**Kick-off memo: floor-standing MIG welding robot**

Small fabrication shops weld the same frames and brackets week after week and can't find welders for it. We will offer them a four-axis SCARA-style welding robot arm: shoulder, elbow, lift and torch turn. Plan for 200 a year.

What it must do:
- Carry 5 kg, torch and cable drag included.
- Weld seams up to 1.25 m from the shoulder axis and 60 to 400 mm above the floor.
- Swing at least 105° each way at the shoulder and 110° at the elbow. Turn the torch 135° each way at any height.
- Speeds: shoulder 90°/s, elbow 120°/s, lift 250 mm/s, torch turn 180°/s.
- Let the operator set the torch's tilt by hand, from upright to 45°, in steps of 15° or less.
- Return to a taught point within ±0.5 mm.

What it must fit:
- A concrete floor. The robot's foot stays within 600 x 500 mm, and nothing rises above 2.0 m.
- At most 225 kg with its wire supply loaded.
- D300 spools with 15 kg of 1.2 mm wire, and a 350 A air-cooled machine torch with Euro connector.
- 230 V single phase, with 1,650 W of motors in all. Control cabinet and welding source stand apart and are not part of this job.

Conditions: indoors, two shifts, with spatter and grinding dust. Welding current must not find a way through the arm. Stops are category 1 to IEC 60204-1, and nothing may sink when the power fails. A customer's fitter must be able to change one worn cable without rewiring the arm.

We are a medium-sized machine builder with our own machining, fabrication, paint and assembly. Regional suppliers offer castings, forgings, mouldings, sheet work, plating, heat treatment, electronics and the usual catalogue parts.

## Design

**What the arm has to hold**

Estimated masses: link 1 30 kg, link 2 with its drive 29 kg, and 34 kg at the far end (slide block 9, lift and head 17, spindle and bracket 3, payload 5, which can hang 0.19 m further out).
- Tilt at the stretched shoulder: 9.81 × (30×0.4 + 29×0.95 + 29×1.42 + 5×1.61) ≈ 870 N m. At the elbow: 9.81 × (29×0.15 + 29×0.62 + 5×0.81) ≈ 260 N m.
- Inertia at the shoulder: 29×1.42² + 5×1.61² + 29×0.95² + 30×0.55² ≈ 107 kg m². At the elbow: 29×0.62² + 5×0.81² + 29×0.3² ≈ 17 kg m².

**Decisions**

1. **The lift goes at the arm's end.** A lift under the shoulder would raise about 102 kg (1,000 N), counting 9 kg of wire feeder and its plate, and its guides would carry the 870 N m. At the end it raises 25 kg (245 N). The price is a tall head.

2. **Links of 800 and 620 mm.** They put the torch axis 1,420 mm out. Depending on the tilt, the wire tip lies up to 163 mm off that axis, so even pointing back toward the shoulder it reaches 1.25 m.

3. **Steel tube links.** Link 1 is 133 x 4 and link 2 is 127 x 4, in S355. Link 1's section modulus is 50.8 cm³, so 870 N m gives 17 MPa; stiffness matters more than strength. The same section in aluminium would bend three times as far. Castings would need new patterns for every other arm length. The tubes also carry the harness. At the joints they are coped to 200 mm drums and welded, and the joint seats are milled afterwards, so that weld distortion doesn't tilt the axes.

4. **Shoulder and elbow have their drives on their own axes.** A belt from shoulder to elbow would take weight off the elbow, but would stretch over 800 mm and share the tube with the cables. Cycloidal reducers serve as gear and main bearing in one. One arc minute of lost motion at 1.42 m is 0.4 mm, so a worm gear with wearing backlash is out.

| Axis | Motor and gearing | Gives, rated / peak | Needs |
|---|---|---|---|
| Shoulder | 750 W, 153:1 | 2.39×153×0.75 = 274 / 820 N m | full speed in 0.25 s at peak: 1.57/0.25×(107 + 6 for the rotor) = 710 N m |
| Elbow | 400 W, 141:1 | 1.27×141×0.75 = 134 / 400 N m | full speed in 0.12 s: 2.09/0.12×(17 + 1.3 for the rotor) = 319 N m |
| Lift | 400 W, belt 2:1, screw lead 10 | 1,350 / 4,000 N | 245 N of weight |
| Torch | 100 W, 50:1 strain wave | 0.32×50×0.75 = 12 / 34 N m | full speed in 0.1 s: 31.4×5×0.19² = 5.7 N m |

At 3,000 rpm these give 118°/s, 128°/s, 250 mm/s and 360°/s. The reducers' tilt ratings, about 1,650 and 880 N m, are still to be confirmed.

5. **The torch shaft runs inside the lift column.** A 22 mm spindle turns in the 26 mm bore of a 40 mm chromed column, so lift and turn share one line. Two bearings 68 mm apart take the torch's overhang: 50 N × 0.19 m / 0.068 m = 140 N each. The column slides in two bronze bushes with wipers. A 20 mm rod in linear ball bearings stops rotation, and a ball screw drives. The screw can run back, so the motor has a brake, which must hold 245×0.010/(2π×2) = 0.2 N m.

6. **Tilt by a plate with holes.** A slotted arc would give any angle, but each change would have to be measured again. The clamp's two shoulder screws move along an arc in 9° steps: 31, 40 and 49°. With the torch turned half round and a spare clamp hole in use, it gives 0, 9 and 18°.

7. **Feeder over the shoulder, spool on the floor.** The feeder's 5.9 kg at the head would add 5.9×1.42² = 12 kg m²; on the shoulder axis it adds almost nothing. The spool stand is anchored by itself. Acetal insulators under the feeder and a phenolic sleeve round the torch keep welding current out of the arm.

8. **Overrun before impact.** The shoulder's switches open at 121.5°. The drive needs an estimated 12° to stop, or 21.5° with the elbow swinging too, and the buffer stands at 144°. That leaves 1° on an estimate: the stop has to be measured before release, and the switches moved forward if it runs longer. The elbow's switch opens at 131.5°, it stops in about 9°, and its buffer is at 143°. Each of these buffers sits on a 42CrMo4 pin whose thin post bends first and is renewed.

9. **The foot is anchored.** The robot's own weight, about 180 kg, resists tipping sideways with only 180×9.81×0.2 = 353 N m. Neglecting that, each of the two far M12 anchors pulls 870/0.35/2 ≈ 1.2 kN.

10. **Cables in exchangeable lengths.** Corrugated conduits loop round shoulder and elbow, and a fabric sleeve follows the lift. Feed-through connectors, nine in the hub and six under the elbow cap, divide the harness, so that the plugged cables of one loop can be changed without touching the others. Each earth wire from the housing onward has a ring terminal of its own at both ends, each under its own screw: with terminals crimped round two lengths, one worn wire would cost its neighbours theirs.

**Making 200 a year without moulds or dies**
- Pedestal, housing, links, stand: sawn tube, turned drums and laser-cut plate, welded and painted. Plates that are faced carry 1 mm for it.
- Adapters, rings, bearing housings, bushes: turned; seats that one chucking can't reach are cut in soft jaws.
- Slide block: milled from 6061, its three bores in one clamping so that column, rod and screw stay parallel.
- Column and rod: hardened shafting, ground and hard-chromed.
- Covers and brackets: laser-cut, bent where needed.
- Bought: motors, reducers, ball screw, bearings, seals, belt, switches, connectors, conduit fittings, feeder, torch, spool hub and cover.

**Assembly and service**
1. Weld, machine and paint the structures.
2. Dowel the housing to the pedestal. Lower in the shoulder motor with its adapter, then reducer and ring.
3. Fit stop block and connector panel.
4. Screw link 1 to the reducer through the open hub.
5. Build the elbow drive into link 2, set it on link 1 and screw it from below. Set the switch there and close the cover.
6. Build the lift on the bench, grind the thrust bearings' spacer to suit its housing, and dowel the slide to link 2.
7. Pull and plug the harness, and close cap and head.
8. Add torch, feeder and stand.

The elbow cap's tube slides up to bare its plugs. Lift motor, its plate and the belt come off upward, after the slide is let down on its buffer. Grease nipples serve the two cycloidal reducers, bushes, rod bearings and ball nut.

**Check against the brief**
- Payload 5 kg: met by the drives; reducer tilt ratings to be confirmed.
- Reach 1.25 m: met, 1.257 m at the least favourable tilt with the torch pointing inward.
- Seams at 60 to 400 mm: met in all six tilt settings, with 405 mm of travel; the wire tip covers at least 34 to 419 mm.
- Swing: met axis by axis, ±120° and ±130° for 105° and 110°. Folded far to one side, however, the torch can reach the spool stand, so the controller keeps a zone closed there. At 105° and 110° together the torch axis is 237 mm from the spool's cover, and the torch's handle stands out up to about 275 mm from that axis. With the torch low and turned toward the stand, the zone therefore cuts into the required swing, and the stand has to be moved.
- Torch turn: met, ±150° for ±135° at any height; ±180° only with the lift 100 mm down, for the torch cable's sake.
- Speeds: met, 118, 128 and 360°/s for 90, 120 and 180; the lift has no reserve over 250 mm/s.
- Tilt: met, 0 to 49°, largest step 13°. Crossing from 18 to 31° means reclamping the torch.
- ±0.5 mm: to be tested.
- Foot: met, 500 x 400 mm within 600 x 500. Height: met, 1,729 mm of 2,000 on the upper buffer.
- Mass: met by estimate. The parts add up to about 200 kg of 225 with stand and full spool; to be weighed.
- Supply: met by the axes, 750+400+400+100 = 1,650 W at 230 V. The welding source feeds the feeder's 80 W; the buyer must say if they count.
- Spool and torch: met, with a 50 mm hub and at least 308 mm inside the cover for the D300 spool, and a Euro socket for the 350 A torch.
- Welding current: insulated at feeder and torch; to be tested.
- Category 1 stop: to be tested with the cabinet. Power failure: met, as the brake holds the lift (0.2 N m, where such brakes usually hold about the motor's 1.27) and the other axes turn about vertical lines.
- Cable exchange: met, loop by loop. The plugged cables unplug, in the hub once feeder and plate are off; six of the shoulder's are also released from the base socket's insert. An earth wire comes off with its own two screws.
- Two shifts with dust: seals, wipers and greasing are provided; life to be tested. The ball screw still runs bare, and needs a bellows or a wiper at its cap.
- Cost: not costed. The hand-fitted spacer ties each thrust housing to its own part.

design.py (build123d, millimetres) builds the pieces and their assembly, and ends with product, the parts list, where each made piece names the folder of its shop programs. Its other words: bodies: what moves as one, the first standing still; joins: how the copies of a body hold; joints: a tree, each at 0 in the pose drawn; after: joints that move first; holds_by: the pair that keeps a setting, or hand, or load; stops: copies that meet at the end of a range; couples: gears, screws, belts and cables; cables: drawn only; order: each copy with the way it comes from, and how far; show: about six seconds of the product at work; stands: false if it is held, hung or bolted down; mounted: what a wall, door or bench holds; carries: the load of its use; yearly: how many are made in a year; spec: the ratings, loads, sizes and flows of such a product; drives: what moves each axis; tools: tool points with their payload; unit: two parts of one bought reducer or screw; tolerances: datums, sizes and fits that matter, by piece. Part 1 of 5:

FILE: design.py
"""Four-axis swing-arm MIG welding robot: shoulder J1, elbow J2, lift J3, torch turn J4."""
import math
from functools import cache

from build123d import *


def polar(r, angle, x=0, y=0):
    return (x + r * math.cos(math.radians(angle)), y + r * math.sin(math.radians(angle)))


def circle(d, count, first=0, x=0, y=0):
    return [polar(d / 2, first + 360 * k / count, x, y) for k in range(count)]


def corners(along, across, x=0, y=0):
    return [(x + i * along / 2, y + j * across / 2) for i, j in ((-1, -1), (1, -1), (1, 1), (-1, 1))]


def both_sides(x, y):
    return [(x, -y), (x, y)]


# ---- Axes
REACH_1, REACH_2 = 800, 620
SHOULDER_POSE, ELBOW_POSE = -9, 17
SHOULDER_RANGE, ELBOW_RANGE, TURN_RANGE = 120, 130, 180  # each way from the stretched arm
LINK_1_Z, LINK_2_Z = 704, 872
J1_RATIO, J2_RATIO, J4_RATIO, SCREW_LEAD = 153, 141, 50, 10

# ---- Shop standards
LEAD = 0.5  # lead-in chamfer
FIT, LOOSE_FIT = 0.04, 0.2  # play of a pilot, and of a spigot that only guides; both come off the spigot
PRESS_FIT = 0.04  # of a steel pin, journal or spigot in its bore
FACING = 1  # milled off a plate after welding
WELD_GAP = 0.35  # on the diameter of a laser-cut plate that is welded into a bore
SLIP_FIT, RUBBER_PRESS = 0.02, 2.6  # of the spindle in its bearings; of a rubber insert across a tube, 11 to 14 %
PITCH = {3: 0.5, 4: 0.7, 5: 0.8, 6: 1, 8: 1.25, 10: 1.5, 12: 1.75, 14: 2}
TAP_DRILL = {3: 2.5, 4: 3.3, 5: 4.2, 6: 5, 8: 6.8, 10: 8.5, 12: 10.2}
CLEAR = {3: 3.4, 4: 4.5, 5: 5.5, 6: 6.6, 8: 9, 10: 11, 12: 13.5, 14: 15.5}
HEAD = {3: 5.5, 4: 7, 5: 8.5, 6: 10, 8: 13, 10: 16, 12: 18, 14: 21}
COUNTERBORE = {4: 8, 5: 10, 6: 11, 8: 14.5, 10: 17.5, 12: 20}
GLAND_THREAD, GLAND_PITCH, GLAND_BORE = 32, 1.5, 26  # conduit fittings M32 x 1.5
CLIP_BORE, CLIP_D, CLIP_W, CLIP_TAB, CLIP_ARM = 26, 31, 15, 2, 23  # rubber-lined P-clips; one squeezes each end of the lift's sleeve
GUARD_T, GUARD_H = 2, 8  # edge protector, where that sleeve may settle on a cut edge
SWITCH_D, SMALL_SWITCH_D, SWITCH_PITCH = 12, 8, 1  # inductive switches M12 x 1 and M8 x 1
SWITCH_L, SHORT_SWITCH_L, SWITCH_GAP = 40, 30, 1
BULKHEAD_THREAD, BULKHEAD_PITCH, BULKHEAD_SHEET, BULKHEAD_STEP = 16, 1.5, 4, 22  # M12 feed-through connectors, M16 x 1.5
BULKHEAD_IN, BULKHEAD_OUT, BULKHEAD_PLUG_D = 42, -46, 14.5  # their straight plugs pass the conduit fittings one after another
BEARING_ID, BEARING_OD, BEARING_W, BEARING_RELIEF = 15, 32, 9, 27  # 6002 and 7002
BEARING_SEAT = BEARING_OD - 0.02  # N7
STEADY_OD, STEADY_W, STEADY_LAND, STEADY_BALL = 28, 7, 19.2, 3.5  # 6902
STEADY_SEAT = STEADY_OD - 0.02
EARTH_BASE, EARTH_HUB, EARTH_ELBOW, EARTH_HEAD = (-100, 40), (0, 76), (0, 82), (-26, 42)  # an M5 earth screw in each link
EARTH_BASE_2, EARTH_HUB_2, EARTH_ELBOW_2 = (-100, 52), (-28, 70), polar(82, 120)  # and a second where two wires meet, so that each is changed alone
LUG_L, LUG_T, LUG_BARREL = 15, 1, 4.5

# ---- Pedestal
PEDESTAL_X = -30
BASE_L, BASE_W, BASE_T, BASE_HOLE = 500, 400, 15, 15
ANCHORS = corners(400, 300)
SQUARE, SQUARE_WALL, SQUARE_R = 40, 3, 4  # square tube
POST_H, POST_PITCH, BRACE_ANGLE = 200, 240, 54
BRACE_L = POST_H / math.sin(math.radians(BRACE_ANGLE))
BRACE_RUN = POST_H / math.tan(math.radians(BRACE_ANGLE))
POSTS = corners(POST_PITCH, POST_PITCH)
BRACES = list(zip(circle(POST_PITCH, 4, -90), (0, -90, 180, 90)))  # middle, and the way it rises
DECK, DECK_T, DECK_OPENING = 300, 14, 190
DECK_Z = BASE_T + POST_H
FOOT_SCREWS = corners(240, 230)
FOOT_DOWELS, FOOT_DOWEL, FOOT_DOWEL_L, FOOT_DOWEL_SUNK = [(-120, -70), (-120, 70)], 10, 20, 9

# ---- Shoulder housing
FOOT_Z = DECK_Z + DECK_T
FOOT_L, FOOT_W, FOOT_T = 280, 270, 24
FOOT_OPENING = (176, 176, 45)  # length, width, corner
FLOOR, FLOOR_R, FLOOR_T, FLOOR_SCREWS = 186, 28, 1.5, corners(158, 158)  # closes the wiring compartment from below
HOUSING_Z, HOUSING_TOP = FOOT_Z + FOOT_T, 560
HOUSING_H = HOUSING_TOP - HOUSING_Z
HOUSING_R, HOUSING_REAR, HOUSING_WALL = 100, PEDESTAL_X - FOOT_L / 2, 5
HOUSING_KNEE, HOUSING_SLOPE, BACK_BEND = 217, 20, 5
HOUSING_CREST = HOUSING_REAR + (HOUSING_H - HOUSING_KNEE) * math.tan(math.radians(HOUSING_SLOPE))
HOUSING_INSIDE = 2 * (HOUSING_R - HOUSING_WALL) - WELD_GAP
TOP_T, TOP_BORE = 19, 130
TOP_REAR = HOUSING_CREST + HOUSING_WALL * math.cos(math.radians(HOUSING_SLOPE)) + WELD_GAP / 2
PANEL_Z, PANEL_W, PANEL_H, PANEL_T = 355, 182, 170, 4
WINDOW_W, WINDOW_H, WINDOW_R = 150, 140, 8
PANEL_SCREWS = corners(168, 156) + [(-84, 0), (84, 0)]
SOCKET_AT, SOCKET_CUTOUT = (0, -45), (112, 35)  # industrial connector, size 24B
SOCKET_SCREWS = corners(130, 32, *SOCKET_AT)
PANEL_GLAND, PANEL_BOARD = (-50, 40), (33, 35)
# Two angled fittings hold the shoulder's loop up and to the far side, away from the spool stand. Each has its bend, and its lean to that side
EXTENSION_L, PANEL_BEND, PANEL_LEAN, HUB_BEND, HUB_LEAN = 50, 90, 30, 45, 45
BOARD_L, BOARD_W, BOARD_T, BOARD_R, BOARD_HOLE, STANDOFF_H = 70, 44, 1.6, 2, 3.2, 8
BOARD_SCREWS = corners(62, 36)
TRUNK_PLUG, CABINET_PLUG, _, HOME_PLUG = corners(28, 28)
SWITCH_PLUGS = [(x, 14) for x in (-21, -9, 3, 15)]

# ---- Servo motors by their watts, at the catalogue's frame sizes
SERVO = {
    750: dict(frame=80, pilot=70, circle=90, screw=6, flange=8, shaft=19, out=35, key=6, end=6, length=140, rotor=54, sockets=(45, 125)),
    400: dict(frame=60, pilot=50, circle=70, screw=5, flange=7, shaft=14, out=30, key=5, end=5, length=110, rotor=40, sockets=(45, 97)),
    "400 braked": dict(frame=60, pilot=50, circle=70, screw=5, flange=7, shaft=14, out=30, key=5, end=5, length=135, rotor=32, sockets=(65, 122)),
    100: dict(frame=40, pilot=30, circle=46, screw=4, flange=5, shaft=8, out=25, key=3, end=3, length=78, rotor=20, sockets=(28, 66)),
}
MOTOR_PILOT_H, PLUG_THREAD, PLUG_BOSS, PLUG_ARM, PLUG_RISE = 3, 12, 3, 24, 17

# ---- Cycloidal reducers, sizes 40E and 20E, heights from the flange's seat toward the output, but sleeve_end and pinion_end from the motor's face
J1_GEAR = dict(flange=190, flange_t=24, pilot=160, back=18, front=6, carrier=130, face=51, circle=175, screw=8,
               output=96, output_screw=14, sleeve=32, sleeve_end=42, pinion=18, pinion_end=85, seal=47, output_seal=150)
J2_GEAR = dict(flange=145, flange_t=20, pilot=124, back=13, front=6, carrier=100, face=50, circle=135, screw=6,
               output=70, output_screw=10, sleeve=25, sleeve_end=38, pinion=14, pinion_end=70, seal=40, output_seal=120)
CASE_SCREWS, OUTPUT_SCREWS, OUTPUT_DOWEL, OUTPUT_DOWEL_SUNK, OUTPUT_RECESS = 16, 6, 8, 10, 3
INPUT_SEAL_W, OUTPUT_SEAL_W, O_CORD, O_GROOVE_AT, BONDED_SEAL_T = 7, 10, 2.5, 6, 1
O_LEAD, O_LEAD_ANGLE = 2, 20  # the cone that leads a reducer's O-ring into its adapter
# Grease goes in under a reducer's gears and out over them: one port is in the motor's adapter, one on the output side
J1_INLET, J2_OUTLET, PORT_ANGLE, PORT_CLEAR = polar(54, 90), polar(54, 60), 4.5 * 360 / CASE_SCREWS, 12
J1_PORT_Z, J1_CHAMBER_TOP, J2_PORT_Z = 32.5, 35.5, 15
# A reducer's flange is bedded in anaerobic sealant on its output side; the film has no thickness here

# ---- J1
J1_MOTOR_Z, J1_SEAT_Z = 535, 585
J1_ADAPTER_D, RING_D, RING_TOP = 196, 210, 632
STOP_H, STOP_FRONT, STOP_REAR, STOP_W, STOP_CORNER = 40, -75, -152, 190, 10
# Two hardened dowels take a blow's shear, and four screws in two rows its tilt
STOP_SCREW, STOP_SCREWS, STOP_SCREW_SUNK = 12, both_sides(-104, 66) + both_sides(-119, 14), 13
STOP_DOWELS, STOP_DOWEL, STOP_DOWEL_L, STOP_DOWEL_SUNK = both_sides(-119, 82), 12, 40, 15
# The dog opens a switch at 121.5 deg and meets a buffer at 144. With 20 ms of delay the drive stops the loaded arm from full speed in 12 deg,
# and in 21.5 if the elbow swings the same way at its full speed
J1_BUFFERS, J1_SWITCHES = both_sides(-135, 38), both_sides(-88, 82)
STOP_BUFFER_D, STOP_BUFFER_H = 32, 30
# A steel pin carries each buffer. Its post is thinner than its shank: in a crash at full speed the post bends, at 23 kN in the shoulder and
# 8 kN in the elbow, before seat or screws give, and the pin is renewed. A drive's peak torque doesn't bend it
PIN_D, PIN_COLLAR, PIN_COLLAR_H, PIN_ROOT_R = 22, 30, 2, 2
J1_PIN_POST, J1_PIN_SHANK, J2_PIN_POST, J2_PIN_SHANK = 16, 38, 10, 18

# ---- Link 1
DRUM_D, DRUM_Z, HUB_TOP, LOWER_DRUM_TOP = 200, 633, 783, 787
DRUM_BORE, RIM_BORE, RIM_H, SEAT_BORE, SEAT_T, CABLE_HOLE = 186, 180, 20, 188, 20, 60
DRAINS = circle(170, 4, 45)  # they also hold a seat plate on the mill
TUBE_1, TUBE_2, TUBE_WALL = 133, 127, 4
REAR_BOX, REAR_BOX_R, REAR_BOX_Z, REAR_BOX_FROM, REAR_BOX_TO, REAR_END_T = 60, 6, 685, -182, -86, 6
J1_DOG_X, J1_DOG_L, J1_DOG_Z, J1_DOG_W = 108, 60, 616, 65
STOP_SEAT_X, STOP_SEAT_L, STOP_SEAT_W, STOP_SEAT_TOP = 646, 36, 90, 787  # it goes on after the drum's seam, and is welded along its flanks and rear
# The elbow's switch opens at 131.5 deg and its dog meets a buffer at 143; with 20 ms of delay the drive stops the loaded link in 9 deg
J2_BUFFERS = both_sides(STOP_SEAT_X + STOP_SEAT_L / 2, 27)
# That switch stands in the elbow seat, and is set and changed through the bottom cover. It looks up at a milled track under link 2, and opens
# where the track is sunk deeper, so far each way from that link's centre line
TRACK_R, TRACK_W, TRACK_DEPTH, MARK_ANGLE, MARK_DEPTH = 71, 16, 1, 42, 4
J2_SWITCH_AT = (-TRACK_R, 0)
ELBOW_DRAINS = circle(124, 4, 45)
BRACKET_TOE, BRACKET_X, BRACKET_W, BRACKET_H, BRACKET_SCREWS = -12, 16, 68, 85, both_sides(-3, 20)  # for the connectors in the hub
BRACKET_Z = DRUM_Z + SEAT_T
HUB_SOCKETS = [(BRACKET_X - BULKHEAD_SHEET, j * BULKHEAD_STEP, LINK_1_Z - BRACKET_Z + k * BULKHEAD_STEP) for k in (-1, 0, 1) for j in (-1, 0, 1)]
STUB_X, STUB_D, STUB_Z, STUB_TOP = 592, 38, 760, 792
BOTTOM_COVER_D, BOTTOM_COVER_T, BOTTOM_SCREWS = 198, 2, circle(190, 4, 45)

# ---- Wire feeder
PLATE_L, PLATE_W, PLATE_T, PLATE_SCREWS = 284, 220, 15, circle(190, 6, 30)
INSULATORS, INSULATOR_D, INSULATOR_H, INSULATOR_NECK = corners(190, 150), 28, 18, 14
INSULATING_T, FEEDER_WASHER_T = 3, 2  # a steel washer spreads each screw's 6 kN over a laminate one
FEEDER_Z = HUB_TOP + PLATE_T + INSULATOR_H
FEEDER_REAR, FEEDER_FRONT, FEEDER_BROW, FEEDER_NEAR, FEEDER_FAR, FEEDER_H, FEEDER_SKIN = -115, 147, 164, -90, 130, 200, 1.5
FEEDER_HINGE_Y, FEEDER_WALL_Y, WIRE_Y, WIRE_Z = -25, -22, -56, 72
FEED_X, FEED_BODY_T, FEED_ROLL_D, FEED_ROLL_W, FEED_ROLL_Y = 15, 14, 40, 22, -44
FEED_ROLLS, FEED_MOTOR_SCREWS = corners(64, 41, FEED_X, WIRE_Z), circle(66, 2, 90, FEED_X, WIRE_Z)
HINGES_X, HINGE_T = (-65, 95), 7
HINGE_SCREWS = [(x + side * 14, FEEDER_HINGE_Y + 19) for x in HINGES_X for side in (-1, 1)]
FEEDER_HOOD, BUTTON_AT, BUTTON_THREAD, STUD_AT, STUD_THREAD, SHANK_L = 161, (98, 180), 22, (-76, 19), 10, 12
EURO_THREAD, EURO_X, EURO_PLUG_L = 33, 160, 225  # Euro torch connector M33 x 2
GUARD_WAY, GUARD_L, GUARD_D, GUARD_COILS, GUARD_PITCH = (0.15, 0.35, 1), 70, 24, 8, 7  # the spring round the cable's root
LEAD_STUD_AT = (-40, 50)
INLET_L, INLET_D, BOOT_WAY, BOOT_L, FERRULE_D, FERRULE_L = 14, 18, (-1, 0, 0.9), 60, 17, 6  # the wire conduit's end

# ---- J2 and link 2
UPPER_DRUM_Z, UPPER_DRUM_TOP = 790, 951
CAP_LEDGE, REDUCER_SEAT_T, SEAL_LIP = 176, 25, 2
J2_SEAT_Z = UPPER_DRUM_Z + REDUCER_SEAT_T - FACING + J2_GEAR["flange_t"]
J2_ADAPTER_D, J2_ADAPTER_T, J2_BOSS_D, J2_MOTOR_Z, LINK_2_HOLE_Z = 150, 24, 90, 876, 890
CAP_D, CAP_WALL, CAP_TOP, CAP_SEAT, CAP_LID_T, CAP_SCREWS = 180, 3, 1059, 12, 6, (-60, 60, 180)
CAP_SCREW_Z = UPPER_DRUM_TOP - CAP_SEAT / 2
J2_DOG_X, J2_DOG_L, J2_DOG_Z, J2_DOG_W = 107, 36, 791, 90  # it goes on after the drum's seam, and clears that 4 mm fillet
# The cap's lid stands on three posts, with the connectors' bracket half way up. Lid, gland and harness stay where they are when the cap's tube
# is slid up over them, and the plugs are then open all round
SECTOR_IN, SECTOR_OUT, SECTOR_ANGLE, HOOP_IN, SECTOR_POST_H, LID_POST_H = 48, 76, 86, 61, 90, 100
SECTOR_Z = J2_SEAT_Z + J2_ADAPTER_T + SECTOR_POST_H
SECTOR_POSTS = [polar((HOOP_IN + SECTOR_OUT) / 2, k * 360 / CASE_SCREWS) for k in (-3.5, 3.5, 7.5)]
# The earth wire of the elbow's loop ends on the bracket, and the next begins there
EARTH_CAP, EARTH_CAP_2 = (polar((HOOP_IN + SECTOR_OUT) / 2, angle) for angle in (105, 150))
LID_D, LID_Z, LID_SEAL_T = 170, SECTOR_Z + BULKHEAD_SHEET + LID_POST_H, 3  # the tube squeezes the seal by a third
LID_TOP = LID_Z + CAP_LID_T
ELBOW_SOCKETS = [polar((SECTOR_IN + SECTOR_OUT) / 2, 21 * (k - 2.5)) for k in range(6)]
OUTLET_X, OUTLET_L, OUTLET_W, OUTLET_Z, OUTLET_TOP = 482, 70, 40, 927, 958
OUTLET_CLIP_AT, OUTLET_SLANT = (476, 967), 25  # the sleeve's middle in the clip, and its rise from the level
OUTLET_CLIP_SCREW = polar(CLIP_ARM, -90 - OUTLET_SLANT, *OUTLET_CLIP_AT)
OUTLET_SEAL_AT, INSERT_T, OUTLET_HOLE = (OUTLET_X + 17, 0, OUTLET_Z + 5), 8, 22
LEAD_HOLES = [(-45, 8), (-40, 8)]  # in the outlet's grommet, for the lift switches
TUBE_2_END, PLUG_T, PLUG_PROUD, PLUG_HOLE = 540, 24, 6, 64  # the plug stands out for a 4 mm fillet all round
FLANGE_SCREWS, FLANGE_DOWELS, FLANGE_DOWEL, FLANGE_DOWEL_L, FLANGE_DOWEL_SUNK = circle(88, 4, 45), circle(88, 2), 8, 45, 13
DOWEL_ZONE = 0.02  # in which their holes lie, so that both dowels pass plug, flange and block

# ---- Slide block, about the J4 axis
FLANGE_X = TUBE_2_END + PLUG_PROUD - REACH_2
FLANGE_T, FLANGE_EDGE = 22, 2.5
BLOCK_REAR, BLOCK_SHOULDER, BLOCK_NOSE, BLOCK_W, BLOCK_NOSE_W, BLOCK_H = FLANGE_X + FLANGE_T, 103, 133, 140, 90, 146
BLOCK_Z, BLOCK_TOP = LINK_2_Z - BLOCK_H / 2, LINK_2_Z + BLOCK_H / 2
SCALLOPS, SCALLOP_R, SCALLOP_DEPTH, SCALLOP_L, SCALLOP_END = (-11, 40), 24, 19, 132, 6
BLOCK_SCREWS, NUT_SEAT_X, NUT_SEAT_L, NUT_SEAT_W, NUT_SEAT_DEPTH, NUT_SEAT_R = corners(118, 100), -36, 20, 30, 25, 4.5
NIPPLE_Z, NOSE_SCREW_AT = 18, (0, 60)
ROD_NIPPLE = (BLOCK_NOSE, -22, NIPPLE_Z)  # fills the room between the linear bearings
BUSH_NIPPLE = (SCALLOPS[0], BLOCK_W / 2 - SCALLOP_DEPTH - 1, 0)  # fills the room between the bushes
ROD_AT, SCREW_AT = (95, -35), (95, 35)
SCREW_NIPPLE = (SCREW_AT[0], BLOCK_W / 2, NIPPLE_Z)  # fills the room over the ball nut
STRIP_W, STRIP_T, STRIP_END, STRIP_SCREWS = 20, 4, 11, (-45, 45)  # for the lift's switches, on the far flank
COLUMN_D, COLUMN_BORE, ROD_D, BALL_SCREW_D, SPINDLE_D = 40, 26, 20, 20, BEARING_ID
COLUMN_CHROME, ROD_CHROME = 10, 16  # micrometres of hard chrome between the seated ends; the rod is then 20 g6, for its LMF20UU
BUSH_OD, BUSH_L, BUSH_FLANGE, BUSH_FLANGE_T, BUSH_PRESS, WIPER_D, WIPER_W = 50, 55, 78, 10, 0.08, 48, 5
LINEAR_OD, LINEAR_L, LINEAR_FLANGE, LINEAR_FLANGE_T, LINEAR_SCREWS = 32, 42, 54, 8, circle(43, 4, 45)  # LMF20UU
NUT_OD, NUT_L, NUT_FLANGE, NUT_FLANGE_T = 36, 60, 58, 10  # ball nut 2010, DIN 69051
NUT_SCREWS = [polar(23.5, a) for a in (-45, 0, 45, 135, 180, 225)]
SCREW_CAP_BORE, SCREW_CAP_SPIGOT, SCREW_CAP_SCREWS = 22, 4, circle(46, 3, 90)
SCREW_CAP_D = 58
BUFFER_D, BUFFER_H = 38, 25

# ---- Slide
TIE_Z, TIE_T, TIE_R, SHAFT_RECESS = 719, 10, 32, 2
TIE_TOP = TIE_Z + TIE_T
HEAD_Z, DRIVE_T, LEDGE_T, HEAD_H = 1462, 15, 4, 226
DRIVE_TOP = HEAD_Z + DRIVE_T
SOCKET_D, SOCKET_H, SOCKET_FLOOR, SOCKET_SPIGOT, SOCKET_SPIGOT_H = 60, 34, 6, 35, 12
COLUMN_Z, COLUMN_TOP = TIE_TOP - SHAFT_RECESS, HEAD_Z - SOCKET_FLOOR
ROD_TOP = HEAD_Z + SHAFT_RECESS
BOLT_THREAD, BOLT_PITCH, BOLT_L, BOLT_NECK, BOLT_AF, BOLT_HEAD, BOLT_BORE, COLUMN_THREAD_L = 30, 1.5, 38, 6, 41, 21, 23, 34
BOLT_THREAD_L, COLUMN_RUN_OUT = 26, COLUMN_THREAD_L + 4 * BOLT_PITCH
BOLT_RELIEF = [(BOLT_THREAD, BOLT_THREAD_L - BOLT_L), (27.6, BOLT_THREAD_L - BOLT_L + 2), (27.6, -BOLT_NECK - 1.2), (BOLT_THREAD, -BOLT_NECK)]  # DIN 76
COLLAR_D, COLLAR_H, COLLAR_NOSE, COLLAR_NOSE_H = 26, 12, 20, 1.5
LIFT_UP = BLOCK_Z - LINEAR_FLANGE_T - BUFFER_H - TIE_TOP
LIFT_DOWN = 392
STOP_SLEEVE_Z = BLOCK_TOP + LINEAR_FLANGE_T + BUFFER_H + LIFT_DOWN
STOP_SLEEVE_D, STOP_FLANGE_T, STOP_SPIGOT_H, SCREW_SEAL_D, SCREW_SEAL_W = 30, 4, 8, 28, 4
CUP_D, CUP_H, CUP_SPIGOT, CUP_SPIGOT_H, CUP_SCREWS = 2 * TIE_R, 12, 38, 2, circle(48, 3, 90)
TAIL_FLOAT = 1.5  # each way, for the scatter of column, drive plate and ball screw, and for the screw's heat
# Two switches see the tail cup and the stop sleeve so far before a buffer, at +30 and -385; with 20 ms of delay the slide stands in 6 mm.
# The controller keeps it 5 mm inside them, between +25 and -380
LIFT_OVERRUN = 7
LIFT_SWITCHES = (TIE_TOP + CUP_H + LIFT_UP - LIFT_OVERRUN - LINK_2_Z, STOP_SLEEVE_Z - LIFT_DOWN + LIFT_OVERRUN - LINK_2_Z)
TAIL_BEARING_Z = TIE_TOP - CUP_SPIGOT_H
THRUST_D, THRUST_FLANGE, THRUST_FLANGE_T, THRUST_SCREWS = 44, 62, 8, circle(53, 4)
THRUST_Z, THRUST_TOP = HEAD_Z - SOCKET_H + STOP_FLANGE_T, DRIVE_TOP + THRUST_FLANGE_T
THRUST_BEARING_Z = THRUST_Z + STOP_SPIGOT_H + 1
SPACER_D, SPACER_BORE, SPACER_L, LOCK_NUT_H = 20, 15.2, THRUST_TOP - THRUST_BEARING_Z - 2 * BEARING_W, 9
CIRCLIP_GROOVE, CIRCLIP_D, CIRCLIP_T = 14.3, 19, 1  # DIN 471, shaft 15

# ---- Drives in the head
BELT_PITCH, BELT_W, BELT_T, MOTOR_TEETH, SCREW_TEETH, BELT_CENTRES = 5, 15, 1.7, 18, 36, 66  # HTD 270-5M-15
PULLEY_Z, PULLEY_H, PULLEY_RIM, PULLEY_SEAT_D = 1502, 20, 1.5, 12
J3_MOTOR_AT = (SCREW_AT[0], SCREW_AT[1] - BELT_CENTRES)
MOTOR_PLATE_Z, MOTOR_PLATE_L, MOTOR_PLATE_W, MOTOR_PLATE_T, MOTOR_PLATE_R, TENSION, SLOT_W = 1524, 98, 126, 8, 8, 6, 5.5
J3_MOTOR_Z = MOTOR_PLATE_Z + MOTOR_PLATE_T
PILLARS, PILLAR_D, PILLAR_SPIGOT, PILLAR_SPIGOT_H = corners(80, 48, SCREW_AT[0], -24), 12, 8, 3
PILLAR_WASHER = (5.3, 15, 2)  # DIN 7349; it bridges the slot
JACKS, JACK_L = PILLARS[:2], 12  # two set screws in the plate's edge push on these pillars' screws, and tension the belt
HEAD_BOARD_AT = (SCREW_AT[0], 37)
J4_Z, J4_HOUSING_D, J4_SEAT_Z, J4_MOTOR_Z, J4_BOSS_D = DRIVE_TOP - SHAFT_RECESS, 80, 1561, 1593, 56
J4_FLANGE, J4_FLANGE_T, J4_PILOT, J4_PILOT_H, J4_BACK, J4_BACK_H, J4_OUTPUT, J4_OUTPUT_Z = 79, 8, 63, 20, 56, 6, 48, 1540
J4_CASE_SCREWS, J4_FOOT_SCREWS, J4_OUTPUT_SCREWS = circle(71, 6), circle(71, 4, 45), circle(36, 6)
HUB_D, HUB_L, HUB_FLANGE, HUB_FLANGE_T, HUB_SPIGOT_H, HOME_ANGLE, HOME_FLAT = 26, 12, 46, 16, 2.5, -90, 19.5
HUB_RECESS_D, HUB_RECESS_H, END_WASHER_T = 20, 5.5, 1.6
HUB_FLOOR_Z = J4_OUTPUT_Z + HUB_SPIGOT_H - HUB_RECESS_H
SPINDLE_BODY, SPINDLE_BODY_FROM, SPINDLE_BODY_TO, SPINDLE_TOP = 22, 778, J4_OUTPUT_Z - HUB_FLANGE_T - HUB_L, HUB_FLOOR_Z - 0.5
KEY, KEY_L, KEY_Z, KEY_SEAT, KEYWAY = 5, 18, 1524, 3, 2.3  # DIN 6885

# ---- Head cover
HEAD_REAR, HEAD_NOSE, HEAD_W, HEAD_CORNER, HEAD_CHAMFER, SHEET, SHEET_GAP = -44, 158, 140, 30, 28, 1.5, 0.3
COVER_Z, COVER_SCREW_Z = HEAD_Z + LEDGE_T, (DRIVE_T - LEDGE_T) / 2  # it stands on the drive plate's ledge
ROOF_INSET, HEAD_SCREWS_X = SHEET + WELD_GAP / 2, (45, 120)
SPOUT_Y, SPOUT_W, SPOUT_DEPTH, SPOUT_H, SPOUT_SLANT, SPOUT_RUN = 47, 42, 34, 70, 12, 26
SPOUT_WINDOW, SPOUT_WINDOW_Z = (32, 46), 44
SPOUT_CLIP_AT, SPOUT_CLIP_SLANT = (-34, 92), 35  # the sleeve's middle in the clip, from the spout's foot, and its fall from the level
SPOUT_CLIP_SCREW = polar(CLIP_ARM, 90 - SPOUT_CLIP_SLANT, *SPOUT_CLIP_AT)
EAR_FROM, EAR_TO, EAR_TOP, EAR_R = -28, -3, 119, 5  # the spout's far wall rises to carry that clip
ENTRY_HOLES, ENTRY_EARTH, ENTRY_WAY = [(0, 0), *corners(14, 20)], (0, 16), (0, -1, -1)
NOTCH_Y, NOTCH_H, NOTCH_GAP, ENTRY_SCREWS = 23, 76, 1, (-11, 11)  # the cover's notch for the entry plate
HARNESS_TIE_AT = (8, 54)
HANGER_AT, HANGER_SCREW, HANGER_DROP, TORCH_CABLE, LIFT_SLEEVE = (92, -58), 16, 19, 18, 28

# ---- Torch bracket, about the J4 axis
ARM_Z, ARM_D, ARM_FROM, ARM_TO, ARM_FLAT_FROM, ARM_FLAT = 632, 26, -20, 84, 36, 8
SPINDLE_Z, ARM_PIN, ARM_PIN_L, ARM_SLIT, ARM_PINCH_X, ARM_PINCH_Y = 620, 5, 24, 1.5, -13, 7  # slit clamp and cross pin
ARM_SCREWS_X, ARM_SCREW, SPACER_T, SPACER_FROM, SPACER_TO, SPACER_W = (45, 64), 6, 10, 37, 83, 16
ARM_DOWELS_X, ARM_DOWEL, ARM_DOWEL_L, ARM_DOWEL_SUNK = (sum(ARM_SCREWS_X) / 2, 76), 4, 28, 8
ARC_X, ARC_Z, ARC_IN, ARC_OUT, ARC_FROM, ARC_TO, ARC_T = 82, 522, 94, 132, 17, 113, 10
ARC_ROWS, ARC_FIRST, ARC_STEP, ARC_HOLES = (103, 124), 22, 9, 10
FITTED_D, FITTED_L, FITTED_THREAD_L, FITTED_SEAT = 6, 16, 9.5, 7  # shoulder screws ISO 7379, in reamed holes
# The clamp's pivot screw goes into an inner hole of the arc, and its other screw into the next above. With the pivot in the first three
# holes the nozzle leans 49, 40 or 31 deg from the vertical. For flat seams the torch is turned half round and the other screw goes into
# the clamp's spare hole, which swings the handle outward; the fourth to sixth hole then give 0, 9 or 18 deg. J4 turns freely in all six.
CLAMP_SWIVEL = 48
TORCH_X, TORCH_Z, TORCH_LEAN = 189, 579, 5
CLAMP_W, CLAMP_H, CLAMP_REAR, CLAMP_FRONT, CLAMP_LUG, CLAMP_LUG_H, CLAMP_SLIT, PINCH_X = 36, 26, -42, 27, -15, 14, 2, 20
SLEEVE_D, SLEEVE_FLANGE, SLEEVE_FLANGE_T, SHANK_D = 26, 29, 2, 20
NECK_SPIGOT, NECK_SPIGOT_H, NECK_FLAT = 14, 16, 5  # keys the neck in the handle, whose flat lies on the clamp's lug
HANDLE_D, HANDLE_L, NECK_D, NECK_DROP, NECK_R, NECK_BEND, NECK_L, NOZZLE_D, NOZZLE_L = 35, 160, 16, 55, 60, 35, 44, 20, 64
STICK_OUT = 12

# ---- Spool stand, about its post
# Folded far to one side, the arm would bring its torch to the stand: the controller keeps it out of a zone round the stand and its leads
STAND_X, STAND_Y, STAND_FOOT_L, STAND_H, STAND_WALL, STAND_R = -445, -12, 150, 446, 4, 5
STAND_ANCHORS, STAND_WASHER_T = (-52, 52), 3  # inside the foot: a full spool would tip the stand
GUIDE_L, GUIDE_T, GUIDE_Y = 136, 12, -98
SPOOL_X, SPOOL_Z, STAND_ARM_L = -113, 255, 120
COVER_R, COVER_BACK, COVER_SPLIT, COVER_FACE, COVER_WALL, COVER_CORNER = 165, -28, -78, -168, 2.5, (146, 170)
SPOOL_D, SPOOL_W, SPOOL_BORE, SPOOL_PIN_R, AXLE_D = 300, 103, 51, 44.5, 30  # D300 spool
FLAP_FROM, FLAP_TO, FLAP_H, FLAP_T, FLAP_SCREWS = -192, -24, 112, 4, (-66, -36)

UP, DOWN, FORE, AFT, LEFT, RIGHT = (0, 0, 1), (0, 0, -1), (1, 0, 0), (-1, 0, 0), (0, 1, 0), (0, -1, 0)
ON = (Align.CENTER, Align.CENTER, Align.MIN)


# ======== Features that many pieces share
def level(points, z):
    return [(x, y, z) for x, y in points]


def around(points, x, y):
    return [(x + u, y + v) for u, v in points]


def mouths(points, way):
    return Locations(*[Plane(p, z_dir=way).location for p in points])


def drilled(points, way, d, depth):
    with mouths(points, way):
        Cylinder(d / 2, depth, align=ON, mode=Mode.SUBTRACT)


def bored(points, way, d, depth):
    """A seat with its lead-in."""
    drilled(points, way, d, depth)
    with mouths(points, way):
        Cone(d / 2 + LEAD, d / 2, LEAD, align=ON, mode=Mode.SUBTRACT)


def tapped(points, way, size, depth):
    """A blind thread, drilled three pitches deeper."""
    drilled(points, way, size, depth)
    drilled(points, way, TAP_DRILL[size], depth + 3 * PITCH[size])


def grease_ports(points, way, depth):
    """A nipple's thread, and the passage behind it."""
    drilled(points, way, 6, 10)
    drilled(points, way, TAP_DRILL[6], depth)


def counterbored(points, way, size, depth, sunk):
    drilled(points, way, CLEAR[size], depth)
    drilled(points, way, COUNTERBORE[size], sunk)


def rod(start, way, d, length):
    with mouths([start], way):
        Cylinder(d / 2, length, align=ON)


def block(x, y, z, mode=Mode.ADD):
    """A box between two values on each axis."""
    with Locations((sum(x) / 2, sum(y) / 2, sum(z) / 2)):
        Box(x[1] - x[0], y[1] - y[0], z[1] - z[0], mode=mode)


def half_section(outside, inside=(), start=0, lead=LEAD):
    """Half the section of a turned piece. Steps are (diameter, height at which it ends); outer corners are chamfered."""
    def side(steps):
        begins = [start] + [end for _, end in steps]
        return [(d / 2, z) for (d, end), begin in zip(steps, begins) for z in (begin, end)]

    points = side(outside) + side(inside or [(0, outside[-1][1])])[::-1]
    outline = []
    for a, b, c in zip(points[-1:] + points, points, points[1:] + points[:1]):
        back, ahead = Vector(a) - Vector(b), Vector(c) - Vector(b)
        size = min(lead, back.length / 2.5, ahead.length / 2.5)
        if lead and b[0] > 0 and ahead.cross(back).Z > 0:
            outline += [Vector(b) + back.normalized() * size, Vector(b) + ahead.normalized() * size]
        else:
            outline.append(Vector(b))
    with BuildSketch(Plane.XZ) as section:
        Polygon(*outline)
    return section.sketch


def bent_section(plane, path, t, r):
    """The section of a bent sheet: path is its outside and turns left at each bend, r the inside radius."""
    outer = [Vector(p) for p in path]
    normals = [Vector(0, 0, 1).cross((b - a).normalized()) for a, b in zip(outer, outer[1:])]
    pairs = zip(normals[:1] + normals, normals + normals[-1:])
    inner = [p + (m + n) * t / (1 + m.dot(n)) for p, (m, n) in zip(outer, pairs)]
    with BuildSketch(plane) as section:
        Polygon(*outer, *inner[::-1])
        for bends, radius in ((outer[1:-1], r + t), (inner[1:-1], r)):
            fillet([v for v in section.vertices() if any((Vector(v) - p).length < 0.01 for p in bends)], radius)
    return section.sketch


def box_section(plane, w=SQUARE, h=SQUARE, r=SQUARE_R, wall=SQUARE_WALL):
    with BuildSketch(plane) as section:
        RectangleRounded(w, h, r)
        RectangleRounded(w - 2 * wall, h - 2 * wall, r - wall, mode=Mode.SUBTRACT)
    return section.sketch


def output_dowel(gear):
    return [polar(gear["output"] / 2, 30)]


def radial_port(d, z):
    """The mouth of a grease port in the rim of a round piece, between two of the reducer's screws, and the way in."""
    return [(*polar(d / 2, PORT_ANGLE), z)], (*polar(-1, PORT_ANGLE), 0)


def motor_screws(watts):
    return circle(SERVO[watts]["circle"], 4, 45)


# ======== Pedestal
def make_base_plate():
    with BuildPart() as part:
        with BuildSketch():
            RectangleRounded(BASE_L, BASE_W, 3)
            vents = [polar(-BRACE_RUN / 2, heading, *middle) for middle, heading in BRACES]
            with Locations(*ANCHORS, *POSTS, *vents):  # anchors, and a vent under each tube
                Circle(BASE_HOLE / 2, mode=Mode.SUBTRACT)
        extrude(amount=BASE_T)
    return part.part


def make_post():
    with BuildPart() as part:
        extrude(box_section(Plane.XY), POST_H)
    return part.part


def make_brace():
    with BuildPart() as part:
        extrude(box_section(Plane.YZ), BRACE_L, both=True)
        across, along = polar(1, BRACE_ANGLE)
        for end in (-1, 1):
            split(bisect_by=Plane((end * BRACE_L / 2, 0, 0), z_dir=(end * along, 0, end * across)), keep=Keep.BOTTOM)
    return part.part


def make_pedestal_top():
    with BuildPart() as part:
        with BuildSketch():
            RectangleRounded(DECK, DECK, 3)
            RectangleRounded(DECK_OPENING, DECK_OPENING, 30, mode=Mode.SUBTRACT)
        extrude(amount=DECK_T)
        drilled(level(FOOT_SCREWS, DECK_T), DOWN, 12, DECK_T)
        bored(level(FOOT_DOWELS, DECK_T), DOWN, FOOT_DOWEL, FOOT_DOWEL_SUNK)
    return part.part


# ======== Shoulder housing
def make_housing_foot():
    with BuildPart() as part:
        with BuildSketch():
            RectangleRounded(FOOT_L, FOOT_W, 3)
            RectangleRounded(*FOOT_OPENING, mode=Mode.SUBTRACT)
        extrude(amount=FOOT_T)
        drilled(level(FOOT_SCREWS, 0), UP, CLEAR[12], FOOT_T)
        bored(level(FOOT_DOWELS, 0), UP, FOOT_DOWEL, FOOT_DOWEL_L - FOOT_DOWEL_SUNK + 1)
        tapped(level(FLOOR_SCREWS, 0), UP, 4, 10)
    return part.part


def make_floor_cover():
    with BuildPart() as part:
        with BuildSketch():
            RectangleRounded(FLOOR, FLOOR, FLOOR_R)
            with Locations(*FLOOR_SCREWS):
                Circle(CLEAR[4] / 2, mode=Mode.SUBTRACT)
        extrude(amount=FLOOR_T)
    return part.part


def make_housing_wall():
    with BuildPart() as part:
        with BuildSketch():
            for r, mode in ((HOUSING_R, Mode.ADD), (HOUSING_R - HOUSING_WALL, Mode.SUBTRACT)):
                with Locations((HOUSING_REAR, 0)):
                    SlotCenterToCenter(-2 * HOUSING_REAR, 2 * r, mode=mode)
        extrude(amount=HOUSING_H)
        split(bisect_by=Plane.YZ.offset(HOUSING_REAR))
        ahead, up = polar(1, -HOUSING_SLOPE)
        split(bisect_by=Plane((HOUSING_REAR, 0, HOUSING_KNEE), z_dir=(ahead, 0, up)))
    return part.part


BACK_PATH = [(HOUSING_CREST, HOUSING_H), (HOUSING_REAR, HOUSING_KNEE), (HOUSING_REAR, 0)]
BACK_HOLES = [(HOUSING_REAR, y, PANEL_Z - HOUSING_Z + z) for y, z in PANEL_SCREWS]


def make_housing_back():
    with BuildPart() as part:
        extrude(bent_section(Plane.XZ, BACK_PATH, HOUSING_WALL, BACK_BEND), HOUSING_INSIDE / 2, both=True)
        with BuildSketch(Plane.YZ.offset(HOUSING_REAR)):
            with Locations((0, PANEL_Z - HOUSING_Z)):
                RectangleRounded(WINDOW_W, WINDOW_H, WINDOW_R)
        extrude(amount=HOUSING_WALL, mode=Mode.SUBTRACT)
        drilled(BACK_HOLES, FORE, 5, HOUSING_WALL)
    return part.part


def make_housing_top():
    with BuildPart() as part:
        with BuildSketch():
            Circle(HOUSING_INSIDE / 2)
            Rectangle(-TOP_REAR, HOUSING_INSIDE, align=(Align.MAX, Align.CENTER))
        extrude(amount=TOP_T)
        bored([(0, 0, TOP_T)], DOWN, TOP_BORE, TOP_T)
        drilled(level(circle(J1_GEAR["circle"], CASE_SCREWS), TOP_T), DOWN, J1_GEAR["screw"], TOP_T)
        drilled(level(STOP_SCREWS, TOP_T), DOWN, STOP_SCREW, TOP_T)
        bored(level(STOP_DOWELS, TOP_T), DOWN, STOP_DOWEL, STOP_DOWEL_SUNK)
        drilled(level(J1_SWITCHES, TOP_T), DOWN, CLEAR[12], TOP_T)
        tapped(level([EARTH_BASE, EARTH_BASE_2], 0), UP, 5, 12)
    return part.part


def make_connector_panel():
    """Its inner face is on top."""
    with BuildPart() as part:
        with BuildSketch():
            RectangleRounded(PANEL_W, PANEL_H, 6)
            with Locations(SOCKET_AT):
                RectangleRounded(*SOCKET_CUTOUT, 2, mode=Mode.SUBTRACT)
            with Locations(*PANEL_SCREWS):
                Circle(CLEAR[5] / 2, mode=Mode.SUBTRACT)
        extrude(amount=PANEL_T)
        drilled(level(SOCKET_SCREWS, 0), UP, 4, PANEL_T)
        drilled(level(around(BOARD_SCREWS, *PANEL_BOARD), 0), UP, 3, PANEL_T)
        drilled(level([PANEL_GLAND], 0), UP, GLAND_THREAD, PANEL_T)
    return part.part


def make_board():
    with BuildPart() as part:
        with BuildSketch():
            RectangleRounded(BOARD_L, BOARD_W, BOARD_R)
            with Locations(*BOARD_SCREWS):
                Circle(BOARD_HOLE / 2, mode=Mode.SUBTRACT)
        extrude(amount=BOARD_T)
    return part.part


def make_base_board():
    return make_board()


def make_head_board():
    return make_board()


# ======== J1
def adapter_bore(gear, watts, height):
    """Motor pilot, way for the input gear, lip seal seat and reducer pilot, from the motor's face."""
    floor = height - gear["back"] - 1
    return [(SERVO[watts]["pilot"], MOTOR_PILOT_H + 1), (gear["sleeve"] + 6, floor - INPUT_SEAL_W - 1), (gear["seal"], floor), (gear["pilot"], height)]


def o_ring_lead_in(gear, height):
    r = gear["pilot"] / 2
    with mouths([(0, 0, height)], DOWN):
        Cone(r + O_LEAD * math.tan(math.radians(O_LEAD_ANGLE)), r, O_LEAD, align=ON, mode=Mode.SUBTRACT)


def make_j1_adapter():
    height, spigot = J1_SEAT_Z - J1_MOTOR_Z, HOUSING_TOP - J1_MOTOR_Z
    with BuildPart() as part:
        revolve(half_section([(TOP_BORE - LOOSE_FIT, spigot), (J1_ADAPTER_D, height)], adapter_bore(J1_GEAR, 750, height)), Axis.Z)
        o_ring_lead_in(J1_GEAR, height)
        drilled(level(circle(J1_GEAR["circle"], CASE_SCREWS), spigot), UP, CLEAR[J1_GEAR["screw"]], height - spigot)
        tapped(level(motor_screws(750), 0), UP, SERVO[750]["screw"], 15)
        grease_ports(level([J1_INLET], 0), UP, height)
    return part.part


def make_shoulder_ring():
    """Clamps the reducer's flange and holds the output seal; z = 0 is the flange's seat."""
    gear, height = J1_GEAR, RING_TOP - J1_SEAT_Z
    inside = [(gear["flange"] + 1, gear["flange_t"]), (gear["pilot"], J1_CHAMBER_TOP),
              (gear["output_seal"] - 8, height - OUTPUT_SEAL_W), (gear["output_seal"], height)]
    with BuildPart() as part:
        revolve(half_section([(RING_D, height)], inside, start=0.5), Axis.Z)
        with BuildSketch(Plane.XZ):
            Polygon((RING_D / 2 - 5, 0.5), (RING_D / 2, 0.5), (RING_D / 2, 10))
        revolve(axis=Axis.Z, mode=Mode.SUBTRACT)
        counterbored(level(circle(gear["circle"], CASE_SCREWS), height), DOWN, gear["screw"], height - gear["flange_t"], 9)
        grease_ports(*radial_port(RING_D, J1_PORT_Z), (RING_D - gear["pilot"]) / 2 + 1)
    return part.part


def make_stop_block():
    with BuildPart() as part:
        with BuildSketch() as plan:
            with Locations(((STOP_FRONT + STOP_REAR) / 2, 0)):
                Rectangle(STOP_FRONT - STOP_REAR, STOP_W)
            chamfer(plan.vertices().group_by(Axis.X)[0], STOP_CORNER)
            Circle(RING_D / 2 + 0.5, mode=Mode.SUBTRACT)
        extrude(amount=STOP_H)
        counterbored(level(STOP_SCREWS, STOP_H), DOWN, STOP_SCREW, STOP_H, STOP_SCREW_SUNK)
        bored(level(STOP_DOWELS, 0), UP, STOP_DOWEL, STOP_DOWEL_L - STOP_DOWEL_SUNK + 1)
        bored(level(J1_BUFFERS, STOP_H), DOWN, PIN_D, STOP_H)
        drilled(level(J1_SWITCHES, STOP_H), DOWN, SWITCH_D, STOP_H)
    return part.part


def stop_pin(post, shank):
    """z = 0 is under its collar."""
    with BuildPart() as part:
        revolve(half_section([(PIN_D + PRESS_FIT, 0), (PIN_COLLAR, PIN_COLLAR_H), (post, PIN_COLLAR_H + STOP_BUFFER_H)], start=-shank), Axis.Z)
        fillet(part.edges().filter_by(GeomType.CIRCLE).filter_by_position(Axis.Z, PIN_COLLAR_H, PIN_COLLAR_H).sort_by(SortBy.RADIUS)[0], PIN_ROOT_R)
    return part.part


def make_shoulder_pin():
    return stop_pin(J1_PIN_POST, J1_PIN_SHANK)


def make_elbow_pin():
    return stop_pin(J2_PIN_POST, J2_PIN_SHANK)


# ======== Link 1
def make_hub():
    height = HUB_TOP - DRUM_Z
    with BuildPart() as part:
        revolve(half_section([(DRUM_D, height)], [(SEAT_BORE, SEAT_T), (DRUM_BORE, height - RIM_H), (RIM_BORE, height)]), Axis.Z)
        drilled([(0, 0, LINK_1_Z - DRUM_Z)], FORE, CABLE_HOLE, DRUM_D)
        with BuildSketch(Plane.YZ):
            with Locations((0, REAR_BOX_Z - DRUM_Z)):
                RectangleRounded(REAR_BOX + WELD_GAP, REAR_BOX + WELD_GAP, REAR_BOX_R)
        extrude(amount=-DRUM_D, mode=Mode.SUBTRACT)
        tapped(level(PLATE_SCREWS, height), DOWN, 5, 14)
    return part.part


def output_seat(gear, drains):
    """The plate that a reducer's carrier is screwed to; the carrier's recess is on top."""
    with BuildPart() as part:
        Cylinder((SEAT_BORE - WELD_GAP) / 2, SEAT_T, align=ON)
        bored([(0, 0, SEAT_T)], DOWN, gear["carrier"], OUTPUT_RECESS)
        drilled(level(circle(gear["output"], OUTPUT_SCREWS), 0), UP, CLEAR[gear["output_screw"]], SEAT_T)
        bored(level(output_dowel(gear), SEAT_T - OUTPUT_RECESS), DOWN, OUTPUT_DOWEL, OUTPUT_DOWEL_SUNK + 1)
        drilled(level(drains, 0), UP, CLEAR[6], SEAT_T)
    return part.part

def make_hub_floor():
    with BuildPart() as part:
        add(output_seat(J1_GEAR, DRAINS))
        tapped(level([EARTH_HUB, EARTH_HUB_2, *BRACKET_SCREWS], 0), UP, 5, 12)
    return part.part


def make_elbow_seat():
    with BuildPart() as part:
        add(output_seat(J2_GEAR, ELBOW_DRAINS))
        drilled(level([J2_SWITCH_AT], 0), UP, SMALL_SWITCH_D, SEAT_T)
    return part.part


BRACKET_PATH = [(BRACKET_TOE, 0), (BRACKET_X, 0), (BRACKET_X, BRACKET_H)]


def make_hub_bracket():
    with BuildPart() as part:
        extrude(bent_section(Plane.XZ, BRACKET_PATH, BULKHEAD_SHEET, BULKHEAD_SHEET), BRACKET_W / 2, both=True)
        drilled(level(BRACKET_SCREWS, 0), UP, CLEAR[5], BULKHEAD_SHEET)
        drilled(HUB_SOCKETS, FORE, BULKHEAD_THREAD, BULKHEAD_SHEET)
    return part.part


def make_link_1_tube():
    with BuildPart() as part:
        with BuildSketch(Plane.YZ):
            Circle(TUBE_1 / 2)
            Circle(TUBE_1 / 2 - TUBE_WALL, mode=Mode.SUBTRACT)
        extrude(amount=REACH_1)
        drilled([(0, 0, -TUBE_1), (REACH_1, 0, -TUBE_1)], UP, DRUM_D, 2 * TUBE_1)  # coped to the drums
        drilled([(STUB_X, 0, 0)], UP, STUB_D + WELD_GAP, TUBE_1)
    return part.part


def make_lower_drum():
    """z = 0 is its lower rim, which the bottom cover lies against."""
    height = LOWER_DRUM_TOP - DRUM_Z - BOTTOM_COVER_T
    with BuildPart() as part:
        revolve(half_section([(DRUM_D, height)], [(RIM_BORE, RIM_H), (DRUM_BORE, height - SEAT_T), (SEAT_BORE, height)]), Axis.Z)
        drilled([(0, 0, LINK_1_Z - DRUM_Z - BOTTOM_COVER_T)], AFT, 20, DRUM_D)  # vent, and way for the switch's lead
        tapped(level(BOTTOM_SCREWS, 0), UP, 4, 10)
    return part.part


def make_bottom_cover():
    with BuildPart() as part:
        with BuildSketch():
            Circle(BOTTOM_COVER_D / 2)
            with Locations(*BOTTOM_SCREWS):
                Circle(CLEAR[4] / 2, mode=Mode.SUBTRACT)
        extrude(amount=BOTTOM_COVER_T)
    return part.part


def make_rear_box():
    with BuildPart() as part:
        extrude(box_section(Plane.YZ, REAR_BOX, REAR_BOX, REAR_BOX_R), REAR_BOX_TO - REAR_BOX_FROM)
    return part.part


def make_rear_box_end():
    with BuildPart() as part:
        with BuildSketch():
            RectangleRounded(REAR_BOX, REAR_BOX, REAR_BOX_R)
            Circle(GLAND_THREAD / 2, mode=Mode.SUBTRACT)
        extrude(amount=REAR_END_T)
    return part.part


def saddle_height(width, gap, tube):
    """Of the flat bar that it is sawn from."""
    return 5 * math.ceil((gap + tube / 2 - math.sqrt(tube ** 2 - width ** 2) / 2) / 5)


def saddle(length, width, gap, tube):
    """A block that is welded to a link's tube: gap is its thickness under the tube's crown."""
    with BuildPart() as part:
        block((0, length), (-width / 2, width / 2), (0, saddle_height(width, gap, tube)))
        drilled([(0, 0, gap + tube / 2)], FORE, tube, length)
    return part.part


J1_DOG = (J1_DOG_L, J1_DOG_W, LINK_1_Z - TUBE_1 / 2 - J1_DOG_Z, TUBE_1)
J2_DOG = (J2_DOG_L, J2_DOG_W, LINK_2_Z - TUBE_2 / 2 - J2_DOG_Z, TUBE_2)
STOP_SEAT = (STOP_SEAT_L, STOP_SEAT_W, STOP_SEAT_TOP - LINK_1_Z - TUBE_1 / 2, TUBE_1)
STOP_SEAT_HOLES = around(J2_BUFFERS, -STOP_SEAT_X, 0)


def make_j1_dog():
    return saddle(*J1_DOG)


def make_j2_dog():
    return saddle(*J2_DOG)


def make_stop_seat():
    with BuildPart() as part:
        add(saddle(*STOP_SEAT))
        bored(level(STOP_SEAT_HOLES, 0), UP, PIN_D, STOP_SEAT_W)
    return part.part


STUB_THREAD_L = 15


def make_conduit_stub():
    height = STUB_TOP - STUB_Z
    with BuildPart() as part:
        revolve(half_section([(STUB_D, height)], [(GLAND_THREAD - GLAND_PITCH, height - STUB_THREAD_L), (GLAND_THREAD, height)]), Axis.Z)
    return part.part


def make_feeder_plate():
    with BuildPart() as part:
        with BuildSketch():
            RectangleRounded(PLATE_L, PLATE_W, 3)
        extrude(amount=PLATE_T)
        counterbored(level(PLATE_SCREWS, PLATE_T), DOWN, 5, PLATE_T, 6)
        bored(level(INSULATORS, PLATE_T), DOWN, INSULATOR_NECK, PLATE_T)
    return part.part


def make_feeder_insulator():
    """Its neck lines the plate's hole, so that the welding current can't reach the arm."""
    with BuildPart() as part:
        revolve(half_section([(INSULATOR_NECK - LOOSE_FIT, 0), (INSULATOR_D, INSULATOR_H)], [(CLEAR[8], INSULATOR_H)], start=0.5 - PLATE_T), Axis.Z)
    return part.part


# ======== J2 and link 2
def make_upper_drum():
    height = UPPER_DRUM_TOP - UPPER_DRUM_Z
    inside = [(SEAT_BORE, REDUCER_SEAT_T), (DRUM_BORE, height - RIM_H), (CAP_LEDGE, height - CAP_SEAT), (CAP_D + 1, height)]
    with BuildPart() as part:
        revolve(half_section([(DRUM_D, height)], inside), Axis.Z)
        drilled([(0, 0, LINK_2_HOLE_Z - UPPER_DRUM_Z)], FORE, CABLE_HOLE, DRUM_D)
        for angle in CAP_SCREWS:
            drilled([(0, 0, CAP_SCREW_Z - UPPER_DRUM_Z)], (*polar(1, angle), 0), 5, DRUM_D)
        drilled(*radial_port(DRUM_D, J2_PORT_Z), PORT_CLEAR, DRUM_D / 4)
    return part.part


def make_reducer_seat():
    gear, top = J2_GEAR, REDUCER_SEAT_T - FACING
    with BuildPart() as part:
        Cylinder((SEAT_BORE - WELD_GAP) / 2, REDUCER_SEAT_T, align=ON)
        drilled([(0, 0, top)], UP, gear["flange"] + 2, FACING)
        drilled(level(DRAINS, 0), UP, CLEAR[6], REDUCER_SEAT_T)
        bored([(0, 0, top)], DOWN, gear["pilot"], top - SEAL_LIP - OUTPUT_SEAL_W)
        bored([(0, 0, SEAL_LIP + OUTPUT_SEAL_W)], DOWN, gear["output_seal"], OUTPUT_SEAL_W)
        drilled([(0, 0, 0)], UP, gear["output_seal"] - 8, top)
        tapped(level(circle(gear["circle"], CASE_SCREWS), top), DOWN, gear["screw"], 14)
        tapped(level([EARTH_ELBOW, EARTH_ELBOW_2], REDUCER_SEAT_T), DOWN, 5, 12)
        for depth, first, turn in ((TRACK_DEPTH, 0, 360), (MARK_DEPTH, -MARK_ANGLE, 2 * MARK_ANGLE)):
            with BuildSketch(Plane.XZ.rotated((0, 0, first))):
                with Locations((TRACK_R, 0)):
                    Rectangle(TRACK_W, 2 * depth)
            revolve(axis=Axis.Z, revolution_arc=turn, mode=Mode.SUBTRACT)
        drilled(level([polar(TRACK_R, end * MARK_ANGLE) for end in (-1, 1)], 0), UP, TRACK_W, MARK_DEPTH)
        grease_ports(*radial_port(SEAT_BORE - WELD_GAP, J2_PORT_Z), (SEAT_BORE - gear["pilot"]) / 2 + 1)
    return part.part


ADAPTER_POSTS = [(-x, y) for x, y in SECTOR_POSTS]


def make_j2_adapter():
    """z = 0 is the motor's face."""
    height = J2_MOTOR_Z - J2_SEAT_Z
    with BuildPart() as part:
        revolve(half_section([(J2_BOSS_D, height - J2_ADAPTER_T), (J2_ADAPTER_D, height)], adapter_bore(J2_GEAR, 400, height)), Axis.Z)
        o_ring_lead_in(J2_GEAR, height)
        drilled(level(circle(J2_GEAR["circle"], CASE_SCREWS), height), DOWN, CLEAR[J2_GEAR["screw"]], J2_ADAPTER_T)
        tapped(level(motor_screws(400), 0), UP, SERVO[400]["screw"], 12)
        grease_ports(level([J2_OUTLET], height - J2_ADAPTER_T), UP, height)
        tapped(level(ADAPTER_POSTS, height - J2_ADAPTER_T), UP, 5, 12)
    return part.part


def make_elbow_bracket():
    with BuildPart() as part:
        with BuildSketch(mode=Mode.PRIVATE) as way_past:  # for the motor's plugs
            Circle(HOOP_IN)
            Polygon((0, 0), *[polar(2 * SECTOR_OUT, angle) for angle in (-SECTOR_ANGLE, 0, SECTOR_ANGLE)], mode=Mode.SUBTRACT)
        with BuildSketch() as plate:
            Circle(SECTOR_OUT)
            Circle(SECTOR_IN, mode=Mode.SUBTRACT)
            add(way_past.sketch, mode=Mode.SUBTRACT)
            fillet([corner for corner in plate.vertices() if abs(corner.Y) > 1], 3)
            with Locations(*SECTOR_POSTS):
                Circle(CLEAR[5] / 2, mode=Mode.SUBTRACT)
        extrude(amount=BULKHEAD_SHEET)
        drilled(level(ELBOW_SOCKETS, 0), UP, BULKHEAD_THREAD, BULKHEAD_SHEET)
        drilled(level([EARTH_CAP, EARTH_CAP_2], 0), UP, 5, BULKHEAD_SHEET)
    return part.part


def make_cap_tube():
    height = CAP_TOP - UPPER_DRUM_TOP + CAP_SEAT
    with BuildPart() as part:
        revolve(half_section([(CAP_D, height)], [(CAP_D - 2 * CAP_WALL, height)]), Axis.Z)
    return part.part


def make_cap_lid():
    with BuildPart() as part:
        with BuildSketch():
            Circle(LID_D / 2)
            Circle(GLAND_THREAD / 2, mode=Mode.SUBTRACT)
        extrude(amount=CAP_LID_T)
        drilled(level(SECTOR_POSTS, 0), UP, CLEAR[5], CAP_LID_T)
    return part.part


def make_link_2_tube():
    with BuildPart() as part:
        with BuildSketch(Plane.YZ):
            Circle(TUBE_2 / 2)
            Circle(TUBE_2 / 2 - TUBE_WALL, mode=Mode.SUBTRACT)
        extrude(amount=TUBE_2_END)
        drilled([(0, 0, -TUBE_2)], UP, DRUM_D, 2 * TUBE_2)  # coped to the drum
        with BuildSketch():
            with Locations((OUTLET_X, 0)):
                RectangleRounded(OUTLET_L + WELD_GAP, OUTLET_W + WELD_GAP, REAR_BOX_R)
        extrude(amount=TUBE_2, mode=Mode.SUBTRACT)
    return part.part


OUTLET_CLIP_HOLE = (OUTLET_CLIP_SCREW[0] - OUTLET_X, OUTLET_W / 2, OUTLET_CLIP_SCREW[1] - OUTLET_Z)


def make_outlet_box():
    with BuildPart() as part:
        extrude(box_section(Plane.XY, OUTLET_L, OUTLET_W, REAR_BOX_R), OUTLET_TOP - OUTLET_Z)
        drilled([OUTLET_CLIP_HOLE], RIGHT, CLEAR[5], SQUARE_WALL)
    return part.part
